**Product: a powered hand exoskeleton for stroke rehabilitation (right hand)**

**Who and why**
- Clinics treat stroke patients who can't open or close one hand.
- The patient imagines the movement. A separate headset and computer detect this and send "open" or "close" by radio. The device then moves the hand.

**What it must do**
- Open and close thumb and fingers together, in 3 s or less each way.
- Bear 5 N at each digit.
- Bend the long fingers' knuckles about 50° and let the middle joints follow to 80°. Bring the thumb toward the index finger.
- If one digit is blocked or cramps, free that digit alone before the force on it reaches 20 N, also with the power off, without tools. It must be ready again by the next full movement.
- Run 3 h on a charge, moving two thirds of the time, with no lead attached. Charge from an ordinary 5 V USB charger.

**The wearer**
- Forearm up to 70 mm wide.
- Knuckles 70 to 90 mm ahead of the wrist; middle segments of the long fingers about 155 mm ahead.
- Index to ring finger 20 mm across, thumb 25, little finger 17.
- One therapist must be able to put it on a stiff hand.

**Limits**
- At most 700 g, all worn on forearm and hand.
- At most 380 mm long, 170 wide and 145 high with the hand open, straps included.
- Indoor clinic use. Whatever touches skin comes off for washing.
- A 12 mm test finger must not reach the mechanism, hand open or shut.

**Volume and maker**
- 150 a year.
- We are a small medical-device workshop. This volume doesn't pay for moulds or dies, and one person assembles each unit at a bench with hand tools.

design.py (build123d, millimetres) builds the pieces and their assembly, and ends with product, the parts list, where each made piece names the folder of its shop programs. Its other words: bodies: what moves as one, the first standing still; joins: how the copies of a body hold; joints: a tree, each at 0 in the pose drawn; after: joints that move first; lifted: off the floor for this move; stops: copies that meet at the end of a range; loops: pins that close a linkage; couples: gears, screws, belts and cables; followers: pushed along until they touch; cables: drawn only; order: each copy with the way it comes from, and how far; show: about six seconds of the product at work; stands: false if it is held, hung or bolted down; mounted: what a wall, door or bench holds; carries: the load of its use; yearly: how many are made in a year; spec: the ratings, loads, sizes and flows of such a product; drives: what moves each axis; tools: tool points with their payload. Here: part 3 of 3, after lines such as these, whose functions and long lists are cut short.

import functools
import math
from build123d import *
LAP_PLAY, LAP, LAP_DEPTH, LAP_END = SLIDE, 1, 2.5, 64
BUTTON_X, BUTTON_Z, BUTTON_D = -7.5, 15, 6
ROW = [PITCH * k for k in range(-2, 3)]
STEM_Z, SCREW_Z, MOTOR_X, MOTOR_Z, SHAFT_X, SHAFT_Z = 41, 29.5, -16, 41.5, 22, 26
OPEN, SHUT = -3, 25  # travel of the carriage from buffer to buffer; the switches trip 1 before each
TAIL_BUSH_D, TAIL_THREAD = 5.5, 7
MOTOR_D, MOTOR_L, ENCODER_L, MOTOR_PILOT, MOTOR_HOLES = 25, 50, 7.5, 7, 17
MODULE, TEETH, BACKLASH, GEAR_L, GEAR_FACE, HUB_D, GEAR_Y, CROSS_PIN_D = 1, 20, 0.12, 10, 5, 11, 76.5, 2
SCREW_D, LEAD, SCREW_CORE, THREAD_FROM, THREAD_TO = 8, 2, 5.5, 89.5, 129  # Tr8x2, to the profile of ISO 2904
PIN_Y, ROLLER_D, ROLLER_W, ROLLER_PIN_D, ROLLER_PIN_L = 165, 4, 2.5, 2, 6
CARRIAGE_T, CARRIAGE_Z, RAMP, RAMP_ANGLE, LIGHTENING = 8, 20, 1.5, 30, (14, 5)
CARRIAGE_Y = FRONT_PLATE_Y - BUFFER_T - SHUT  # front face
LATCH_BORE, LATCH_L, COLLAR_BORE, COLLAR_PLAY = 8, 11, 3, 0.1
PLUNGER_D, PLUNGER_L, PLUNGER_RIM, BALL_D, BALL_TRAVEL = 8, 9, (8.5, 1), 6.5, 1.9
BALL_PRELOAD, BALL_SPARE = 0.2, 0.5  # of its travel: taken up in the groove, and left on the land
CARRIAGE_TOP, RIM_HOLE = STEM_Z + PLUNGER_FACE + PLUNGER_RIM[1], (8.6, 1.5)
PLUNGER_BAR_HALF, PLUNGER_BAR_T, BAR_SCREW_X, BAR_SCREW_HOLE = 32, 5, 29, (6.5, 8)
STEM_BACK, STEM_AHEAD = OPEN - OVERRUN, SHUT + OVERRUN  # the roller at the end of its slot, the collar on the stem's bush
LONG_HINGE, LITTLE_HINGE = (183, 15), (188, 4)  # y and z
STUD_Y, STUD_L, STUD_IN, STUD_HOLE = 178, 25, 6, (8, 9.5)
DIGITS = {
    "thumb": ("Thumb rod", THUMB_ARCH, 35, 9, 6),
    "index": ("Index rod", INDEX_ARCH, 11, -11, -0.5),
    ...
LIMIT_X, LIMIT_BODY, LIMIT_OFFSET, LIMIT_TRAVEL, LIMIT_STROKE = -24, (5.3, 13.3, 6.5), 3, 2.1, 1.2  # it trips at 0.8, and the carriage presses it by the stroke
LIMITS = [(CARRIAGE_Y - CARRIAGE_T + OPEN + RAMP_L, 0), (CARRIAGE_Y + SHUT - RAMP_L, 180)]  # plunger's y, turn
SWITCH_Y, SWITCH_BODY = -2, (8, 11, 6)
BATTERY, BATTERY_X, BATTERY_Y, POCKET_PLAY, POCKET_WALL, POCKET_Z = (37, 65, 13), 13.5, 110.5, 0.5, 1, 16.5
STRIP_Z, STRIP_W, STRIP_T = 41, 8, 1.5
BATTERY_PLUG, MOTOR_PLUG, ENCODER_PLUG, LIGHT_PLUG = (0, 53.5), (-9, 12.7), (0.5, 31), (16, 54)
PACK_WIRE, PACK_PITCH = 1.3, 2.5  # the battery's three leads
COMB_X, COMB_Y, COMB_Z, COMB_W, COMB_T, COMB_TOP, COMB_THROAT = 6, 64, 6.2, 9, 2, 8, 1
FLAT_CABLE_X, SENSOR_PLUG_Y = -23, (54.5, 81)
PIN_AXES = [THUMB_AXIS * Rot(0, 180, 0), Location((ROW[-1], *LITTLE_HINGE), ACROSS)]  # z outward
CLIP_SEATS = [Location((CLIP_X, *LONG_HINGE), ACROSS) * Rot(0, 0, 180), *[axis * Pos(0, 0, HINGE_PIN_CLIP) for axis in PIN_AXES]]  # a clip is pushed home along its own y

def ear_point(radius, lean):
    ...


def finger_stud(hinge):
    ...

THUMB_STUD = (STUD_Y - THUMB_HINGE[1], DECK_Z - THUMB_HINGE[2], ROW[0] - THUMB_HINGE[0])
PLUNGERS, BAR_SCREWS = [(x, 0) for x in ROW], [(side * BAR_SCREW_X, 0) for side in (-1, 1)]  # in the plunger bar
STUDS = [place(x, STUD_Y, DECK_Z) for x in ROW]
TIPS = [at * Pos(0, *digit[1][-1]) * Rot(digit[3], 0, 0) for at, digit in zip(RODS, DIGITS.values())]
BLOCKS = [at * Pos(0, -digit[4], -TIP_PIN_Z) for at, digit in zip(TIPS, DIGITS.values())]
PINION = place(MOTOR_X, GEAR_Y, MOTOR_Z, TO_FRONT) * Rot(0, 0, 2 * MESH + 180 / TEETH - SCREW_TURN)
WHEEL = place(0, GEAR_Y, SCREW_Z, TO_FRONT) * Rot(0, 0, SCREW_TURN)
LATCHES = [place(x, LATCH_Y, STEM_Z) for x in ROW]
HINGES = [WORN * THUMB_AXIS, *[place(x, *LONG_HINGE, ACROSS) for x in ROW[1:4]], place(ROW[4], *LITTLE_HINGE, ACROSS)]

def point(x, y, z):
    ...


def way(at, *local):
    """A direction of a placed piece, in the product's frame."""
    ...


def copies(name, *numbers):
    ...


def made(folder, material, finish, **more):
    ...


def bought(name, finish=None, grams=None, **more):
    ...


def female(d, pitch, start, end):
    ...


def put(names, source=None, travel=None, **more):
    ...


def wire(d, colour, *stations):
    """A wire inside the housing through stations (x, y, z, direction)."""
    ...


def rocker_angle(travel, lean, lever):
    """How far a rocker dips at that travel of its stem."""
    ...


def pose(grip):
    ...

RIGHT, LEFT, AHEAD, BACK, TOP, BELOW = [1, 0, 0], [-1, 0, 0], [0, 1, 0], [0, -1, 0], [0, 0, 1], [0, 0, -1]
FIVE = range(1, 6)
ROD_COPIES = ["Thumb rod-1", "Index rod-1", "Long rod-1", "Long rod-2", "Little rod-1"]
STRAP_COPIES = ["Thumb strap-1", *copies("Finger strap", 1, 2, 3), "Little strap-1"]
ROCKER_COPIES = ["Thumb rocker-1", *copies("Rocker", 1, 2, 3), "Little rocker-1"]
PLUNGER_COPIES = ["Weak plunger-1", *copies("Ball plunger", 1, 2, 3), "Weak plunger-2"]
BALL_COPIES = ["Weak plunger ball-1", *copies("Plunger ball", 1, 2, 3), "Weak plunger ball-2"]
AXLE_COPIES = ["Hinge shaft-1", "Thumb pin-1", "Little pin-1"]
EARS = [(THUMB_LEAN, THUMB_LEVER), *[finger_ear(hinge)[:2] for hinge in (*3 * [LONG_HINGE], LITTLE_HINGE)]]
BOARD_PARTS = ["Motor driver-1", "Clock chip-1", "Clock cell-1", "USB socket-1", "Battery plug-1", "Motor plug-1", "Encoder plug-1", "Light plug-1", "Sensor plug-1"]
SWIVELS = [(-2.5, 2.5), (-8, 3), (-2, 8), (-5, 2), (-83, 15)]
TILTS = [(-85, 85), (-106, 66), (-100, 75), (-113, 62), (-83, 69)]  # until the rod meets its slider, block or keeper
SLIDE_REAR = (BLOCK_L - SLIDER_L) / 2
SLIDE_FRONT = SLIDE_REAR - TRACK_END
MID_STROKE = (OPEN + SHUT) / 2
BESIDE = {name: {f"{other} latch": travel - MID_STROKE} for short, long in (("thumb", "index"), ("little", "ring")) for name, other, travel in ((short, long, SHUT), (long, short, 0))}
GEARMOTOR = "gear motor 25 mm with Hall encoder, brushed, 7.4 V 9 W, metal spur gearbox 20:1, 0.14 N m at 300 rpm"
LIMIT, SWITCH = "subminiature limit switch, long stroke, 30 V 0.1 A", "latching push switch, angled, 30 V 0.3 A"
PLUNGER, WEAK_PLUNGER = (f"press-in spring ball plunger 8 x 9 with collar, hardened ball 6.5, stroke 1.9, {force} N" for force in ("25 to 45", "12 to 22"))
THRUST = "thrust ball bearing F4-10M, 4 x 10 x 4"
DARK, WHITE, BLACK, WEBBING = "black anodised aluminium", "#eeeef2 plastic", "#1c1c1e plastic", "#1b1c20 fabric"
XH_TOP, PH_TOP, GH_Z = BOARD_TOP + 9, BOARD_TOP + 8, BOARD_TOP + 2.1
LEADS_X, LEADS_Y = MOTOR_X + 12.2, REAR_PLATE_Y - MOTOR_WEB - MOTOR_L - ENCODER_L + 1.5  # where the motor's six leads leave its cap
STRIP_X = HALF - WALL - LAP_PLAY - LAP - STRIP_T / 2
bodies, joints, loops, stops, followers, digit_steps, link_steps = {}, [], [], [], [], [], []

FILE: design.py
for k, (name, digit) in enumerate(DIGITS.items()):
    n, tip = k + 1, TIPS[k]
    side_screws, forward, across = copies("Side screw", 2 * n - 1, 2 * n), way(tip, 0, 1, 0), way(tip, 1, 0, 0)
    back, left = [-v for v in forward], [-v for v in across]
    thumb, ear, pin_way = name == "thumb", EARS[k], way(HINGES[k], 0, 0, 1)
    stroke, catch = (STEM_BACK, STEM_AHEAD), [BALL_COPIES[k], f"Latch collar-{n}"]
    slip = [travel - MID_STROKE for travel in stroke]
    others = {f"{other} latch": 0 for other in DIGITS if other != name} | BESIDE.get(name, {})
    key = ["Key pin-1"] if thumb else []
    bodies |= {
        f"{name} ball": [BALL_COPIES[k]],
        f"{name} stem": [f"{piece}-{n}" for piece in ("Stem", "Latch collar", "Stem clip", "Stem pin", "Roller", "Shield")],
        f"{name} rocker": [ROCKER_COPIES[k], *key, f"Hinge bush-{n}", f"Stud-{n}", f"Swivel sleeve-{n}", f"Lock nut-{n}"],
        f"{name} rod": [ROD_COPIES[k]],
        f"{name} slider": [f"Slider-{n}", f"Tip pin-{n}"],
        f"{name} block": [f"Finger block-{n}", f"Side plate-{n}", f"Keeper-{n}", f"Keeper screw-{n}", STRAP_COPIES[k], *side_screws],
    }
    joints += [
        {"name": name, "type": "hinge", "on": "frame", "moves": f"{name} rocker", "at": list(HINGES[k].position), "axis": [-v for v in pin_way],
         "range": [rocker_angle(travel, *ear) for travel in stroke]},
        {"name": f"{name} ball", "type": "slide", "on": "carriage", "moves": f"{name} ball", "at": list(LATCHES[k].position), "axis": TOP,
         "range": [-BALL_PRELOAD, BALL_TRAVEL - BALL_PRELOAD]},
        {"name": f"{name} latch", "type": "slide", "on": "carriage", "moves": f"{name} stem", "at": list(LATCHES[k].position), "axis": AHEAD, "range": slip,
         "holds_by": catch, "after": {"grip": MID_STROKE, **others}},
        {"name": f"{name} swivel", "type": "hinge", "on": f"{name} rocker", "moves": f"{name} rod", "at": list(STUDS[k].position), "axis": TOP, "range": SWIVELS[k]},
        {"name": f"{name} tilt", "type": "hinge", "on": f"{name} rod", "moves": f"{name} slider", "at": list(tip.position), "axis": left, "range": TILTS[k], "holds_by": "load"},
        {"name": f"{name} slide", "type": "slide", "on": f"{name} slider", "moves": f"{name} block", "at": list(tip.position), "axis": forward, "holds_by": "load",
         "range": [digit[4] - SLIDE_FRONT, digit[4] + SLIDE_REAR]},
    ]
    stops += [{"joint": f"{name} slide", "at": at, "between": [f"Slider-{n}", f"{piece}-{n}"]} for at, piece in zip(joints[-1]["range"], ("Finger block", "Keeper"))]
    stops += [{"joint": f"{name} latch", "at": at, "between": pair}
              for at, pair in zip(slip, ([f"Roller-{n}", ROCKER_COPIES[k]], [f"Latch collar-{n}", f"Stem bush-{n}"]))]
    followers.append({"joint": f"{name} ball", "between": catch, "toward": -1})
    loops.append({"between": [f"{name} rocker", f"{name} stem"], "type": "slot", "at": point(ROW[k], PIN_Y, STEM_Z), "axis": pin_way,
                  "along": way(HINGES[k], *ear_point(1, ear[0]), 0)})
    link_steps += [
        {"group": f"{name} link", "steps": [
            put(ROCKER_COPIES[k]), put(f"Hinge bush-{n}", [-v for v in pin_way] if thumb else pin_way, 10), *[put(pin, TOP, 10) for pin in key],
            put(f"Roller-{n}", pin_way, 10), put(f"Stem-{n}", BACK, 20), put(f"Stem pin-{n}", pin_way, 10)]},
        put(f"@{name} link", AHEAD, 80),
    ]
    digit_steps += [
        {"group": f"{name} cuff", "steps": [
            put(f"Finger block-{n}"), put(STRAP_COPIES[k], in_place="threaded"), put(f"Side plate-{n}", left, 10), put(side_screws, left, 10)]},
        {"group": f"{name} finger", "steps": [
            put(ROD_COPIES[k]), put(f"Slider-{n}", way(tip, 0, 0, -1), 10), put(f"Tip pin-{n}", across, 10), put(f"@{name} cuff", forward, 30), put(f"Keeper-{n}", back, 5), put(f"Keeper screw-{n}", back, 8)]},
        put(f"@{name} finger", TOP, 60),
    ]

product = {
    "name": "Hand rehabilitation exoskeleton",
    "yearly": 150,
    "pieces": {
        "Tub": made("tub", "PA12", "#55555c paint"),
        "Cover": made("cover", "PA12", "#f4f5f8 paint"),
        "Light band": made("light_band", "resin", "#b4ccff plastic"),
        "Splint": made("splint", "ABS", BLACK),
        "Liner": made("liner", "foam", "#202024 foam"),
        "Arm strap": made("arm_strap", "fabric", WEBBING),
        "Ring tab": made("ring_tab", "fabric", WEBBING),
        "Palm strap": made("palm_strap", "fabric", WEBBING),
        "Strap ring": made("strap_ring", "stainless steel 304", "black paint"),
        "Rear plate": made("rear_plate", "aluminium 6061-T6", "aluminium"),
        "Front plate": made("front_plate", "aluminium 6061-T6", "aluminium"),
        "Guide shaft": made("guide_shaft", "aluminium 7075-T6", "dark grey anodised aluminium"),
        "Buffer": made("buffer", "rubber NBR", "black rubber"),
        "Pinion": made("pinion", "aluminium 7075-T6", "aluminium"),
        "Wheel": made("wheel", "acetal (POM)", "white plastic"),
        "Lead screw": made("lead_screw", "stainless steel 303", "stainless steel",
                           threads=[{"male": True, "d": 4, "pitch": 0.7, "from": [0, 0, 0], "to": [0, 0, TAIL_THREAD]}]),
        "Lead nut": made("lead_nut", "acetal (POM)", "white plastic"),
        "Carriage": made("carriage", "aluminium 6061-T6", "aluminium", threads=[
            female(2.5, 0.45, *[(x, CARRIAGE_TOP - SCREW_Z - depth, LATCH_L / 2) for depth in (0, BAR_SCREW_HOLE[0])]) for x, _ in BAR_SCREWS]),
        "Plunger bar": made("plunger_bar", "aluminium 6061-T6", "aluminium"),
        "Guide sleeve": made("guide_sleeve", "acetal (POM)", "white plastic", set=True),
        "Stem": made("stem", "aluminium 7075-T6", "dark grey anodised aluminium"),
        "Latch collar": made("latch_collar", "bearing steel 100Cr6", "steel"),
        "Shield": made("shield", "PA12", WHITE),
        "Hinge shaft": made("hinge_shaft", "stainless steel 420", "stainless steel"),
        **{name: made("hinge_pin", "stainless steel 420", "stainless steel") for name in ("Thumb pin", "Little pin")},
        **{name: made(folder, "aluminium 7075-T6", DARK, threads=[female(4, 0.7, (x, y, z), (x, y - STUD_HOLE[0], z))]) for name, folder, (x, y, z) in (
            ("Rocker", "rocker", finger_stud(LONG_HINGE)), ("Little rocker", "little_rocker", finger_stud(LITTLE_HINGE)), ("Thumb rocker", "thumb_rocker", THUMB_STUD))},
        "Swivel sleeve": made("swivel_sleeve", "aluminium 7075-T6", "aluminium"),
        "Thumb rod": made("thumb_rod", "PA12", WHITE),
        "Index rod": made("index_rod", "PA12", WHITE),
        "Long rod": made("long_rod", "PA12", WHITE),
        "Little rod": made("little_rod", "PA12", WHITE),
        "Finger block": made("finger_block", "PA12", BLACK),
        "Slider": made("slider", "PA12", BLACK),
        "Side plate": made("side_plate", "PA12", BLACK),
        "Keeper": made("keeper", "PA12", BLACK),
        "Thumb strap": made("thumb_strap", "fabric", WEBBING),
        "Finger strap": made("finger_strap", "fabric", WEBBING),
        "Little strap": made("little_strap", "fabric", WEBBING),
        "Main board": made("main_board", "FR4", "green plastic"),
        "Sensor board": made("sensor_board", "FR4", "green plastic"),
        "Battery pad": made("battery_pad", "foam", "grey foam"),
        "Battery lid": made("battery_lid", "PA12", BLACK),

        "Gearmotor": bought(GEARMOTOR, "zinc steel", 84, threads=[female(3, 0.5, (0, y, 0), (0, y, -5)) for y in (-MOTOR_HOLES / 2, MOTOR_HOLES / 2)]),
        "Gearmotor shaft": bought(GEARMOTOR, "steel", 2),
        "Bearing outer ring": bought("BEARING 624", grams=2.2),
        "Bearing inner ring": bought("BEARING 624", grams=0.9),
        "Thrust race": bought(THRUST, "steel", 1),
        "Thrust washer": bought(THRUST, "steel", 0.5),
        **{name: bought(f"polymer plain bush {size}", "#d8c890 plastic", grams, material="acetal (POM)")
           for name, size, grams in (("Stem bush", "5 x 7 x 15", 0.4), ("Hinge bush", "3 x 4.5 x 8", 0.1), ("Tail bush", "4 x 5.5 x 3", 0.05))},
        "Roller": bought("oil-filled sintered bronze bush 2 x 4 x 2.5", "bronze", 0.16, material="sintered bronze"),
        "Ball plunger": bought(PLUNGER, "stainless steel", 1),
        "Plunger ball": bought(PLUNGER, "steel", 1.1),
        "Weak plunger": bought(WEAK_PLUNGER, "stainless steel", 1),
        "Weak plunger ball": bought(WEAK_PLUNGER, "steel", 1.1),
        "Battery": bought("lithium polymer battery pack 2S 7.4 V 1500 mAh with protection, balancer and thermistor", "blue plastic", 60),
        "LED strip": bought("LED strip, blue, 8 mm, 5 V 0.8 W, with a flat clear face", "#6f9bff plastic", 3),
        "Limit switch": bought(LIMIT, "black plastic", 0.5),
        "Limit plunger": bought(LIMIT, "red plastic", 0.02),
        "Power switch": bought(SWITCH, "grey plastic", 1),
        "Power button": bought(SWITCH, "black plastic", 0.15),
        "USB socket": bought("USB micro-B socket 5 V 1.8 A", "stainless steel", 0.3),
        "Motor driver": bought("DRV8833 dual H-bridge chip, 2.7 to 10.8 V, 3 A in parallel", "black plastic", 0.06),
        "Clock chip": bought("real-time clock chip with crystal and backup input, 3.2 x 1.5 x 0.8", "black plastic", 0.01),
        "Clock cell": bought("lithium coin cell CR1220 3 V with solder tabs", "stainless steel", 0.8),
        "Battery plug": bought("JST XH socket and plug, 3 poles, 3 A", "white plastic", 0.5),
        "Motor plug": bought("JST XH socket and plug, 2 poles, 3 A", "white plastic", 0.4),
        "Encoder plug": bought("JST PH socket and plug, 4 poles, 2 A", "white plastic", 0.3),
        "Light plug": bought("JST PH socket and plug, 2 poles, 2 A", "white plastic", 0.2),
        "Sensor plug": bought("JST GH socket and plug, 4 poles, 1 A", "white plastic", 0.2),
        "Lock nut": bought("ISO10511 M4", "stainless steel"),
        "Tail nut": bought("ISO10511 M4"),
        "Stud": bought(f"socket stud M4 x {STUD_L}, stainless A2-70", "stainless steel", 2, material="stainless steel 304",
                       threads=[{"male": True, "d": 4, "pitch": 0.7, "from": [0, 0, 0], "to": [0, 0, -STUD_L]}]),
        "Set screw": bought("ISO4026 M3x4"),
        "Cross pin": bought("ISO2338 2x10"),
        "Stem pin": bought("ISO2338 2x6", "stainless steel"),
        "Key pin": bought("ISO2338 2x8", "stainless steel"),
        "Tip pin": bought("ISO2338 2.5x8", "stainless steel"),

        "Clip": bought("DIN6799 2.3"),
        "Stem clip": bought("DIN6799 1.9"),
        "Cover screw": bought("ISO4762 M3x35"),
        "Shaft screw": bought("ISO7380 M2.5x8"),
        "Bar screw": bought("ISO7380 M2.5x10"),
        **{name: bought("countersunk screw for plastics 2 x 6", "blackened steel", 0.15,
                        threads=[{"male": True, "d": 2, "pitch": -0.8, "from": [0, 0, -0.9], "to": [0, 0, -6]}]) for name in ("Side screw", "Lid screw")},
        "Keeper screw": bought("TAPPING 2.2x6.5", "blackened steel"),
        "Cover insert": bought("INSERT M3x4"),
        "Splint insert": bought("INSERT M2.5x4"),
        "Splint screw": bought("ISO10642 M2.5x6", "stainless steel"),
        "Motor screw": bought("ISO7380 M3x6"),
        **{name: bought("ISO7380 M3x10") for name in ("Foot screw", "Nut screw")},
        "Face screw": bought("ISO7380 M3x16"),
        "Board screw": bought("TAPPING 2.2x6.5"),
    },
    "bodies": {
        "frame": ["Tub-1"],
        "rotor": ["Gearmotor shaft-1", "Pinion-1", "Set screw-1"],
        "screw": ["Lead screw-1", "Wheel-1", "Cross pin-1", "Bearing inner ring-1", "Tail nut-1", *copies("Thrust washer", 1, 2)],
        "carriage": ["Carriage-1", "Lead nut-1", *copies("Nut screw", 1, 2), *copies("Guide sleeve", 1, 2), "Plunger bar-1", *copies("Bar screw", 1, 2), *PLUNGER_COPIES],
        "button": ["Power button-1"],
        "open plunger": ["Limit plunger-1"],
        "shut plunger": ["Limit plunger-2"],
        **bodies,
    },
    "joins": [
        # The knurled inserts are melted in
        *[[insert_copy, "Cover-1", "press"] for insert_copy in copies("Cover insert", 1, 2, 3, 4)],
        *[[insert_copy, "Tub-1", "press"] for insert_copy in copies("Splint insert", *FIVE)],
        ["LED strip-1", "Light band-1", "glue"],  # by its lit face, with clear tape
        ["Battery pad-1", "Tub-1", "glue"],
        ["Liner-1", "Splint-1", "glue"],  # on glued hook patches, so it peels off for washing and service
        ["Ring tab-1", "Splint-1", "glue"],  # one end on a glued hook patch, the other on the first, so it comes off for washing
        # Both straps come off for washing: one end of the arm strap lies on a glued hook patch, all others fold back onto hook and loop
        ["Arm strap-1", "Splint-1", "glue"],
        *[[f"Buffer-{n}", plate, "glue"] for n, plate in ((1, "Rear plate-1"), (2, "Rear plate-1"), (3, "Front plate-1"), (4, "Front plate-1"))],
        *[[f"Stem bush-{n}", "Front plate-1", "press"] for n in FIVE],
        *[[f"{piece}-{n}", f"Stem-{n}", join] for piece, join in (("Stem pin", "press"), ("Stem clip", "snap"), ("Shield", "snap")) for n in FIVE],
        *[[f"Hinge bush-{n}", rocker_copy, "press"] for n, rocker_copy in zip(FIVE, ROCKER_COPIES)],
        ["Key pin-1", "Thumb rocker-1", "press"],
        *[[plunger_copy, "Plunger bar-1", "press"] for plunger_copy in PLUNGER_COPIES],
        *[[f"Guide sleeve-{n}", "Carriage-1", "stake"] for n in (1, 2)],
        ["Bearing inner ring-1", "Lead screw-1", "press"], ["Tail bush-1", "Rear plate-1", "press"],
        ["Cross pin-1", "Lead screw-1", "press"],
        *[[f"Clip-{n}", axle_copy, "snap"] for n, axle_copy in zip(FIVE, AXLE_COPIES)],
        *[[part, "Main board-1", "solder"] for part in ["Power switch-1", *BOARD_PARTS]],
        *[[part, "Sensor board-1", "solder"] for part in ("Limit switch-1", "Limit switch-2", "Sensor plug-2")],
    ],
    "joints": [
        {"name": "grip", "type": "slide", "on": "frame", "moves": "carriage", "at": point(0, CARRIAGE_Y, SCREW_Z), "axis": AHEAD, "range": [OPEN, SHUT], "lifted": True,
         "after": {f"{name} latch": 0 for name in DIGITS}},
        {"name": "lead screw", "type": "hinge", "on": "frame", "moves": "screw", "at": point(0, GEAR_Y, SCREW_Z), "axis": AHEAD},
        {"name": "motor", "type": "hinge", "on": "frame", "moves": "rotor", "at": point(MOTOR_X, GEAR_Y, MOTOR_Z), "axis": AHEAD},
        {"name": "power", "type": "slide", "on": "frame", "moves": "button", "at": point(BUTTON_X, SWITCH_Y, BUTTON_Z), "axis": AHEAD, "range": [0, 1.5]},
        *[{"name": f"{end} limit", "type": "slide", "on": "frame", "moves": f"{end} plunger", "at": point(LIMIT_X, y, CARRIAGE_Z), "axis": TOP, "range": [-LIMIT_TRAVEL, 0]}
          for end, (y, _) in zip(("open", "shut"), LIMITS)],
        *joints,
    ],
    "stops": [{"joint": "grip", "at": OPEN, "between": ["Guide sleeve-1", "Buffer-1"]}, {"joint": "grip", "at": SHUT, "between": ["Carriage-1", "Buffer-3"]}, *stops],
    "loops": loops,
    "couples": [
        {"follows": "lead screw", "drive": "grip", "ratio": -360 / LEAD, "between": ["Lead screw-1", "Lead nut-1"]},
        {"follows": "motor", "drive": "lead screw", "ratio": -1, "between": ["Pinion-1", "Wheel-1"]},
    ],
    "followers": [{"joint": f"{end} limit", "between": [f"Limit plunger-{n}", "Carriage-1"], "toward": 1} for n, end in ((1, "open"), (2, "shut"))] + followers,
    # 0.14 N m at 300 rpm through gears and screw (33% in all) gives 145 N at 10 mm/s; the 2 A limit gives 230 N.
    # The five latches let go at 107 N in all, so no digit sees more than its own latch, whatever the others do. A long rod yields at 24 N.
    # The screw locks itself; with the power off, a push on a rod clicks its latch out and frees that finger. The next full stroke latches it again.
    "drives": [{"joint": "grip", "by": ["Gearmotor-1", "Gearmotor shaft-1"], "rated": 145, "peak": 230, "speed": 10}],
    "tools": [{"on": f"Finger block-{n}", "at": list(at.position), "payload_kg": 0.5} for n, at in zip(FIVE, BLOCKS)],
    # VBAT: 2S pack, 6 to 8.4 V, 3 A fuse, battery lead (plus, minus, thermistor); charged from USB, 5 V 0.7 A, by the boost charger.
    # VM: VBAT behind the P-FET that the power button works, so the button cuts the drive with no software; 2.4 A at most.
    # Motor: a DRV8833 on VM, both bridges in parallel (3 A), on the two motor wires; it chops at 2 A by its own comparator, and both inputs high only brake.
    # LED strip: 5 V, 0.16 A, from VM through a resistor and a FET, on the two light wires. 3.3 V, 0.12 A, from VM: radio controller, clock and encoder; with VM off the clock runs on its coin cell.
    # Four encoder wires: 3.3 V, ground and two channels. Four sensor wires: a pair to each normally closed limit switch, in series with one input of the driver.
    "cables": [
        *[wire(PACK_WIRE, colour, (BATTERY_PLUG[0] - PACK_PITCH * k, BATTERY_Y - BATTERY[1] / 2, 8, BACK),
               *[(COMB_X - PACK_PITCH * k, y, COMB_Z, BACK) for y in (COMB_Y + COMB_T, COMB_Y)], (12.5 - 1.5 * k, 59.2, 17, TOP),
               (6.7, 55, 27.7 - 1.7 * k, (-3, -2, 0)), (BATTERY_PLUG[0] + PACK_PITCH * k, BATTERY_PLUG[1], XH_TOP, BELOW))
          for k, colour in enumerate(("red", "yellow", "black"), -1)],
        *[wire(1.3, colour, (LEADS_X, LEADS_Y + 1.4 * k, MOTOR_Z, RIGHT), (3 + 2 * k, 14 + 1.4 * k, 35, BELOW), (MOTOR_PLUG[0] - 1.25 + 2.5 * k, MOTOR_PLUG[1], XH_TOP, BELOW))
          for k, colour in enumerate(("red", "black"))],
        *[wire(0.8, colour, (LEADS_X, LEADS_Y + 2.6 + 0.9 * k, MOTOR_Z, RIGHT), (3, 22 + 1.4 * k, 35, BELOW), (ENCODER_PLUG[0], ENCODER_PLUG[1] - 3 + 2 * k, PH_TOP, BELOW))
          for k, colour in enumerate(("blue", "yellow", "green", "black"))],
        *[wire(1, colour, (STRIP_X, LAP_END, STRIP_Z + STRIP_W / 2 - 2 * k, AHEAD), (25, 72, 42 - 2 * k, LEFT), (LIGHT_PLUG[0] + k, 62, 36 - 2 * k, (0, -1, -1)),
               (LIGHT_PLUG[0] + k, LIGHT_PLUG[1], PH_TOP, BELOW)) for colour, k in (("red", -1), ("black", 1))],
        *[wire(0.8, "grey", (x, SENSOR_PLUG_Y[0] + 4.5, GH_Z, AHEAD), (x, sum(SENSOR_PLUG_Y) / 2, GH_Z - 3, AHEAD), (x, SENSOR_PLUG_Y[1] - 4.5, GH_Z, AHEAD))
          for x in (FLAT_CABLE_X + 1.25 * (k - 1.5) for k in range(4))],
    ],
    # Before the drive goes in, the sensor wires are plugged in and the battery's leads pressed into their comb; the other four plugs go in before the cover.
    "order": [
        put("Tub-1"),
        put(copies("Splint insert", *FIVE), BELOW, 10),
        {"group": "controller", "steps": [
            put("Main board-1"), put(["Power switch-1", "Power button-1"], TOP, 10), put(BOARD_PARTS, TOP, 10)]},
        put("@controller", path=[[0, 9.8, 0], [0, 0, 60]]),
        {"group": "sensors", "steps": [
            put("Sensor board-1"), put("Sensor plug-2", TOP, 10),
            *[put([f"Limit switch-{n}", f"Limit plunger-{n}"], TOP, 10) for n in (1, 2)]]},
        put("@sensors", TOP, 60),
        put(copies("Board screw", *FIVE), TOP, 60),
        put("Battery pad-1", BELOW, 20),
        put("Battery-1", BELOW, 20),
        put("Battery lid-1", BELOW, 10),
        put(copies("Lid screw", 1, 2), BELOW, 10),
        {"group": "detents", "steps": [put("Plunger bar-1"), *[put(list(unit), BELOW, 12) for unit in zip(PLUNGER_COPIES, BALL_COPIES)]]},
        {"group": "spindle", "steps": [
            put("Carriage-1"), put(copies("Guide sleeve", 1, 2), BACK, 20), put("Lead nut-1", BACK, 20), put(copies("Nut screw", 1, 2), BACK, 15),
            put(copies("Latch collar", *FIVE), AHEAD, 20), put("@detents", TOP, 10), put(copies("Bar screw", 1, 2), TOP, 15),
            put("Lead screw-1", BACK, 70, lead=LEAD, at=point(0, GEAR_Y, SCREW_Z)), put("Wheel-1", BACK, 35), put("Cross pin-1", way(WHEEL, 0, 1, 0), 12),
            put(["Thrust race-2", "Thrust washer-2"], BACK, 20), put(["Bearing outer ring-1", "Bearing inner ring-1"], AHEAD, 10)]},
        {"group": "front end", "steps": [put("Front plate-1"), put(copies("Stem bush", *FIVE), AHEAD, 10), put(copies("Buffer", 3, 4), BACK, 10)]},
        {"group": "drive", "steps": [
            put("Rear plate-1"), put("Tail bush-1", AHEAD, 10), put(["Gearmotor-1", "Gearmotor shaft-1"], BACK, 20), put(copies("Motor screw", 1, 2), AHEAD, 10),
            put("Pinion-1", AHEAD, 15), put("Set screw-1", way(PINION, 0, 1, 0), 8), put(copies("Buffer", 1, 2), AHEAD, 10),
            put(copies("Guide shaft", 1, 2), AHEAD, 10), put(copies("Shaft screw", 1, 2), BACK, 10),
            put("@spindle", AHEAD, 85), put("@front end", AHEAD, 15), put(copies("Shaft screw", 3, 4), AHEAD, 10),
            put(["Thrust race-1", "Thrust washer-1"], BACK, 15), put("Tail nut-1", BACK, 10)]},
        put("@drive", TOP, 60),
        put(copies("Foot screw", 1, 2), BELOW, 30),
        put(copies("Face screw", 1, 2), AHEAD, 40),
        *link_steps[:-2],
        put("Hinge shaft-1", RIGHT, 55),
        *link_steps[-2:],
        *[put(pin, way(axis, 0, 0, 1), 20) for pin, axis in zip(AXLE_COPIES[1:], PIN_AXES)],
        *[put(f"Clip-{n}", way(seat, 0, -1, 0), 10) for n, seat in zip(FIVE, CLIP_SEATS)],
        put(copies("Stem clip", *FIVE), TOP, 20),
        put(copies("Shield", *FIVE), TOP, 25),
        {"group": "light", "steps": [put("Light band-1"), put("LED strip-1", TOP, 20)]},
        put("@light", TOP, 30),
        {"group": "top", "steps": [put("Cover-1"), put(copies("Cover insert", 1, 2, 3, 4), BELOW, 10)]},
        put("@top", TOP, 60),
        put(copies("Cover screw", 1, 2, 3, 4), BELOW, 60),
        {"group": "brace", "steps": [put("Splint-1"), put("Ring tab-1", in_place="threaded"), put("Strap ring-1", along="Ring tab-1")]},
        put("@brace", BELOW, 20),
        put(copies("Splint screw", *FIVE), BELOW, 40),
        put("Liner-1", BELOW, 40),
        put("Arm strap-1", in_place="threaded"),
        put("Palm strap-1", in_place="threaded"),
        put(copies("Stud", *FIVE), TOP, 20),
        put(copies("Swivel sleeve", *FIVE), TOP, 25),
        *digit_steps,
        put(copies("Lock nut", *FIVE), TOP, 15),
    ],
    "show": [
        {"move": {"power": 1.5}, "seconds": 0.3},
        {"light": True, "seconds": 0.3},
        {"move": pose(SHUT), "seconds": 2.5},
        {"move": pose(OPEN), "seconds": 2.8},
        {"move": pose(0), "seconds": 0.3},
    ],
    "carries": [{"on": copies("Finger block", *FIVE), "newtons": 25}],
    "stands": False,
    "mounted": ["Splint-1"],  # strapped to the wearer's arm
    "spec": {
        "grams": 550,
        "volts": 7.4,
        "watts": 11,
        "run_hours": 3,  # at 0.5 A, the motor running two thirds of the time
        "work": [{"drive": "grip", "by": "motor", "out": "middle", "travel": round(rocker_angle(SHUT, *EARS[2]) - rocker_angle(OPEN, *EARS[2])), "newtons": 25 * 125, "rated": 145}],
        "loads": [{"on": "Finger block-3", "newtons": 5, "way": TOP}, {"on": "Stem-3", "newtons": 40, "way": BACK}, {"joint": "grip", "newtons": 230}],
    },
}
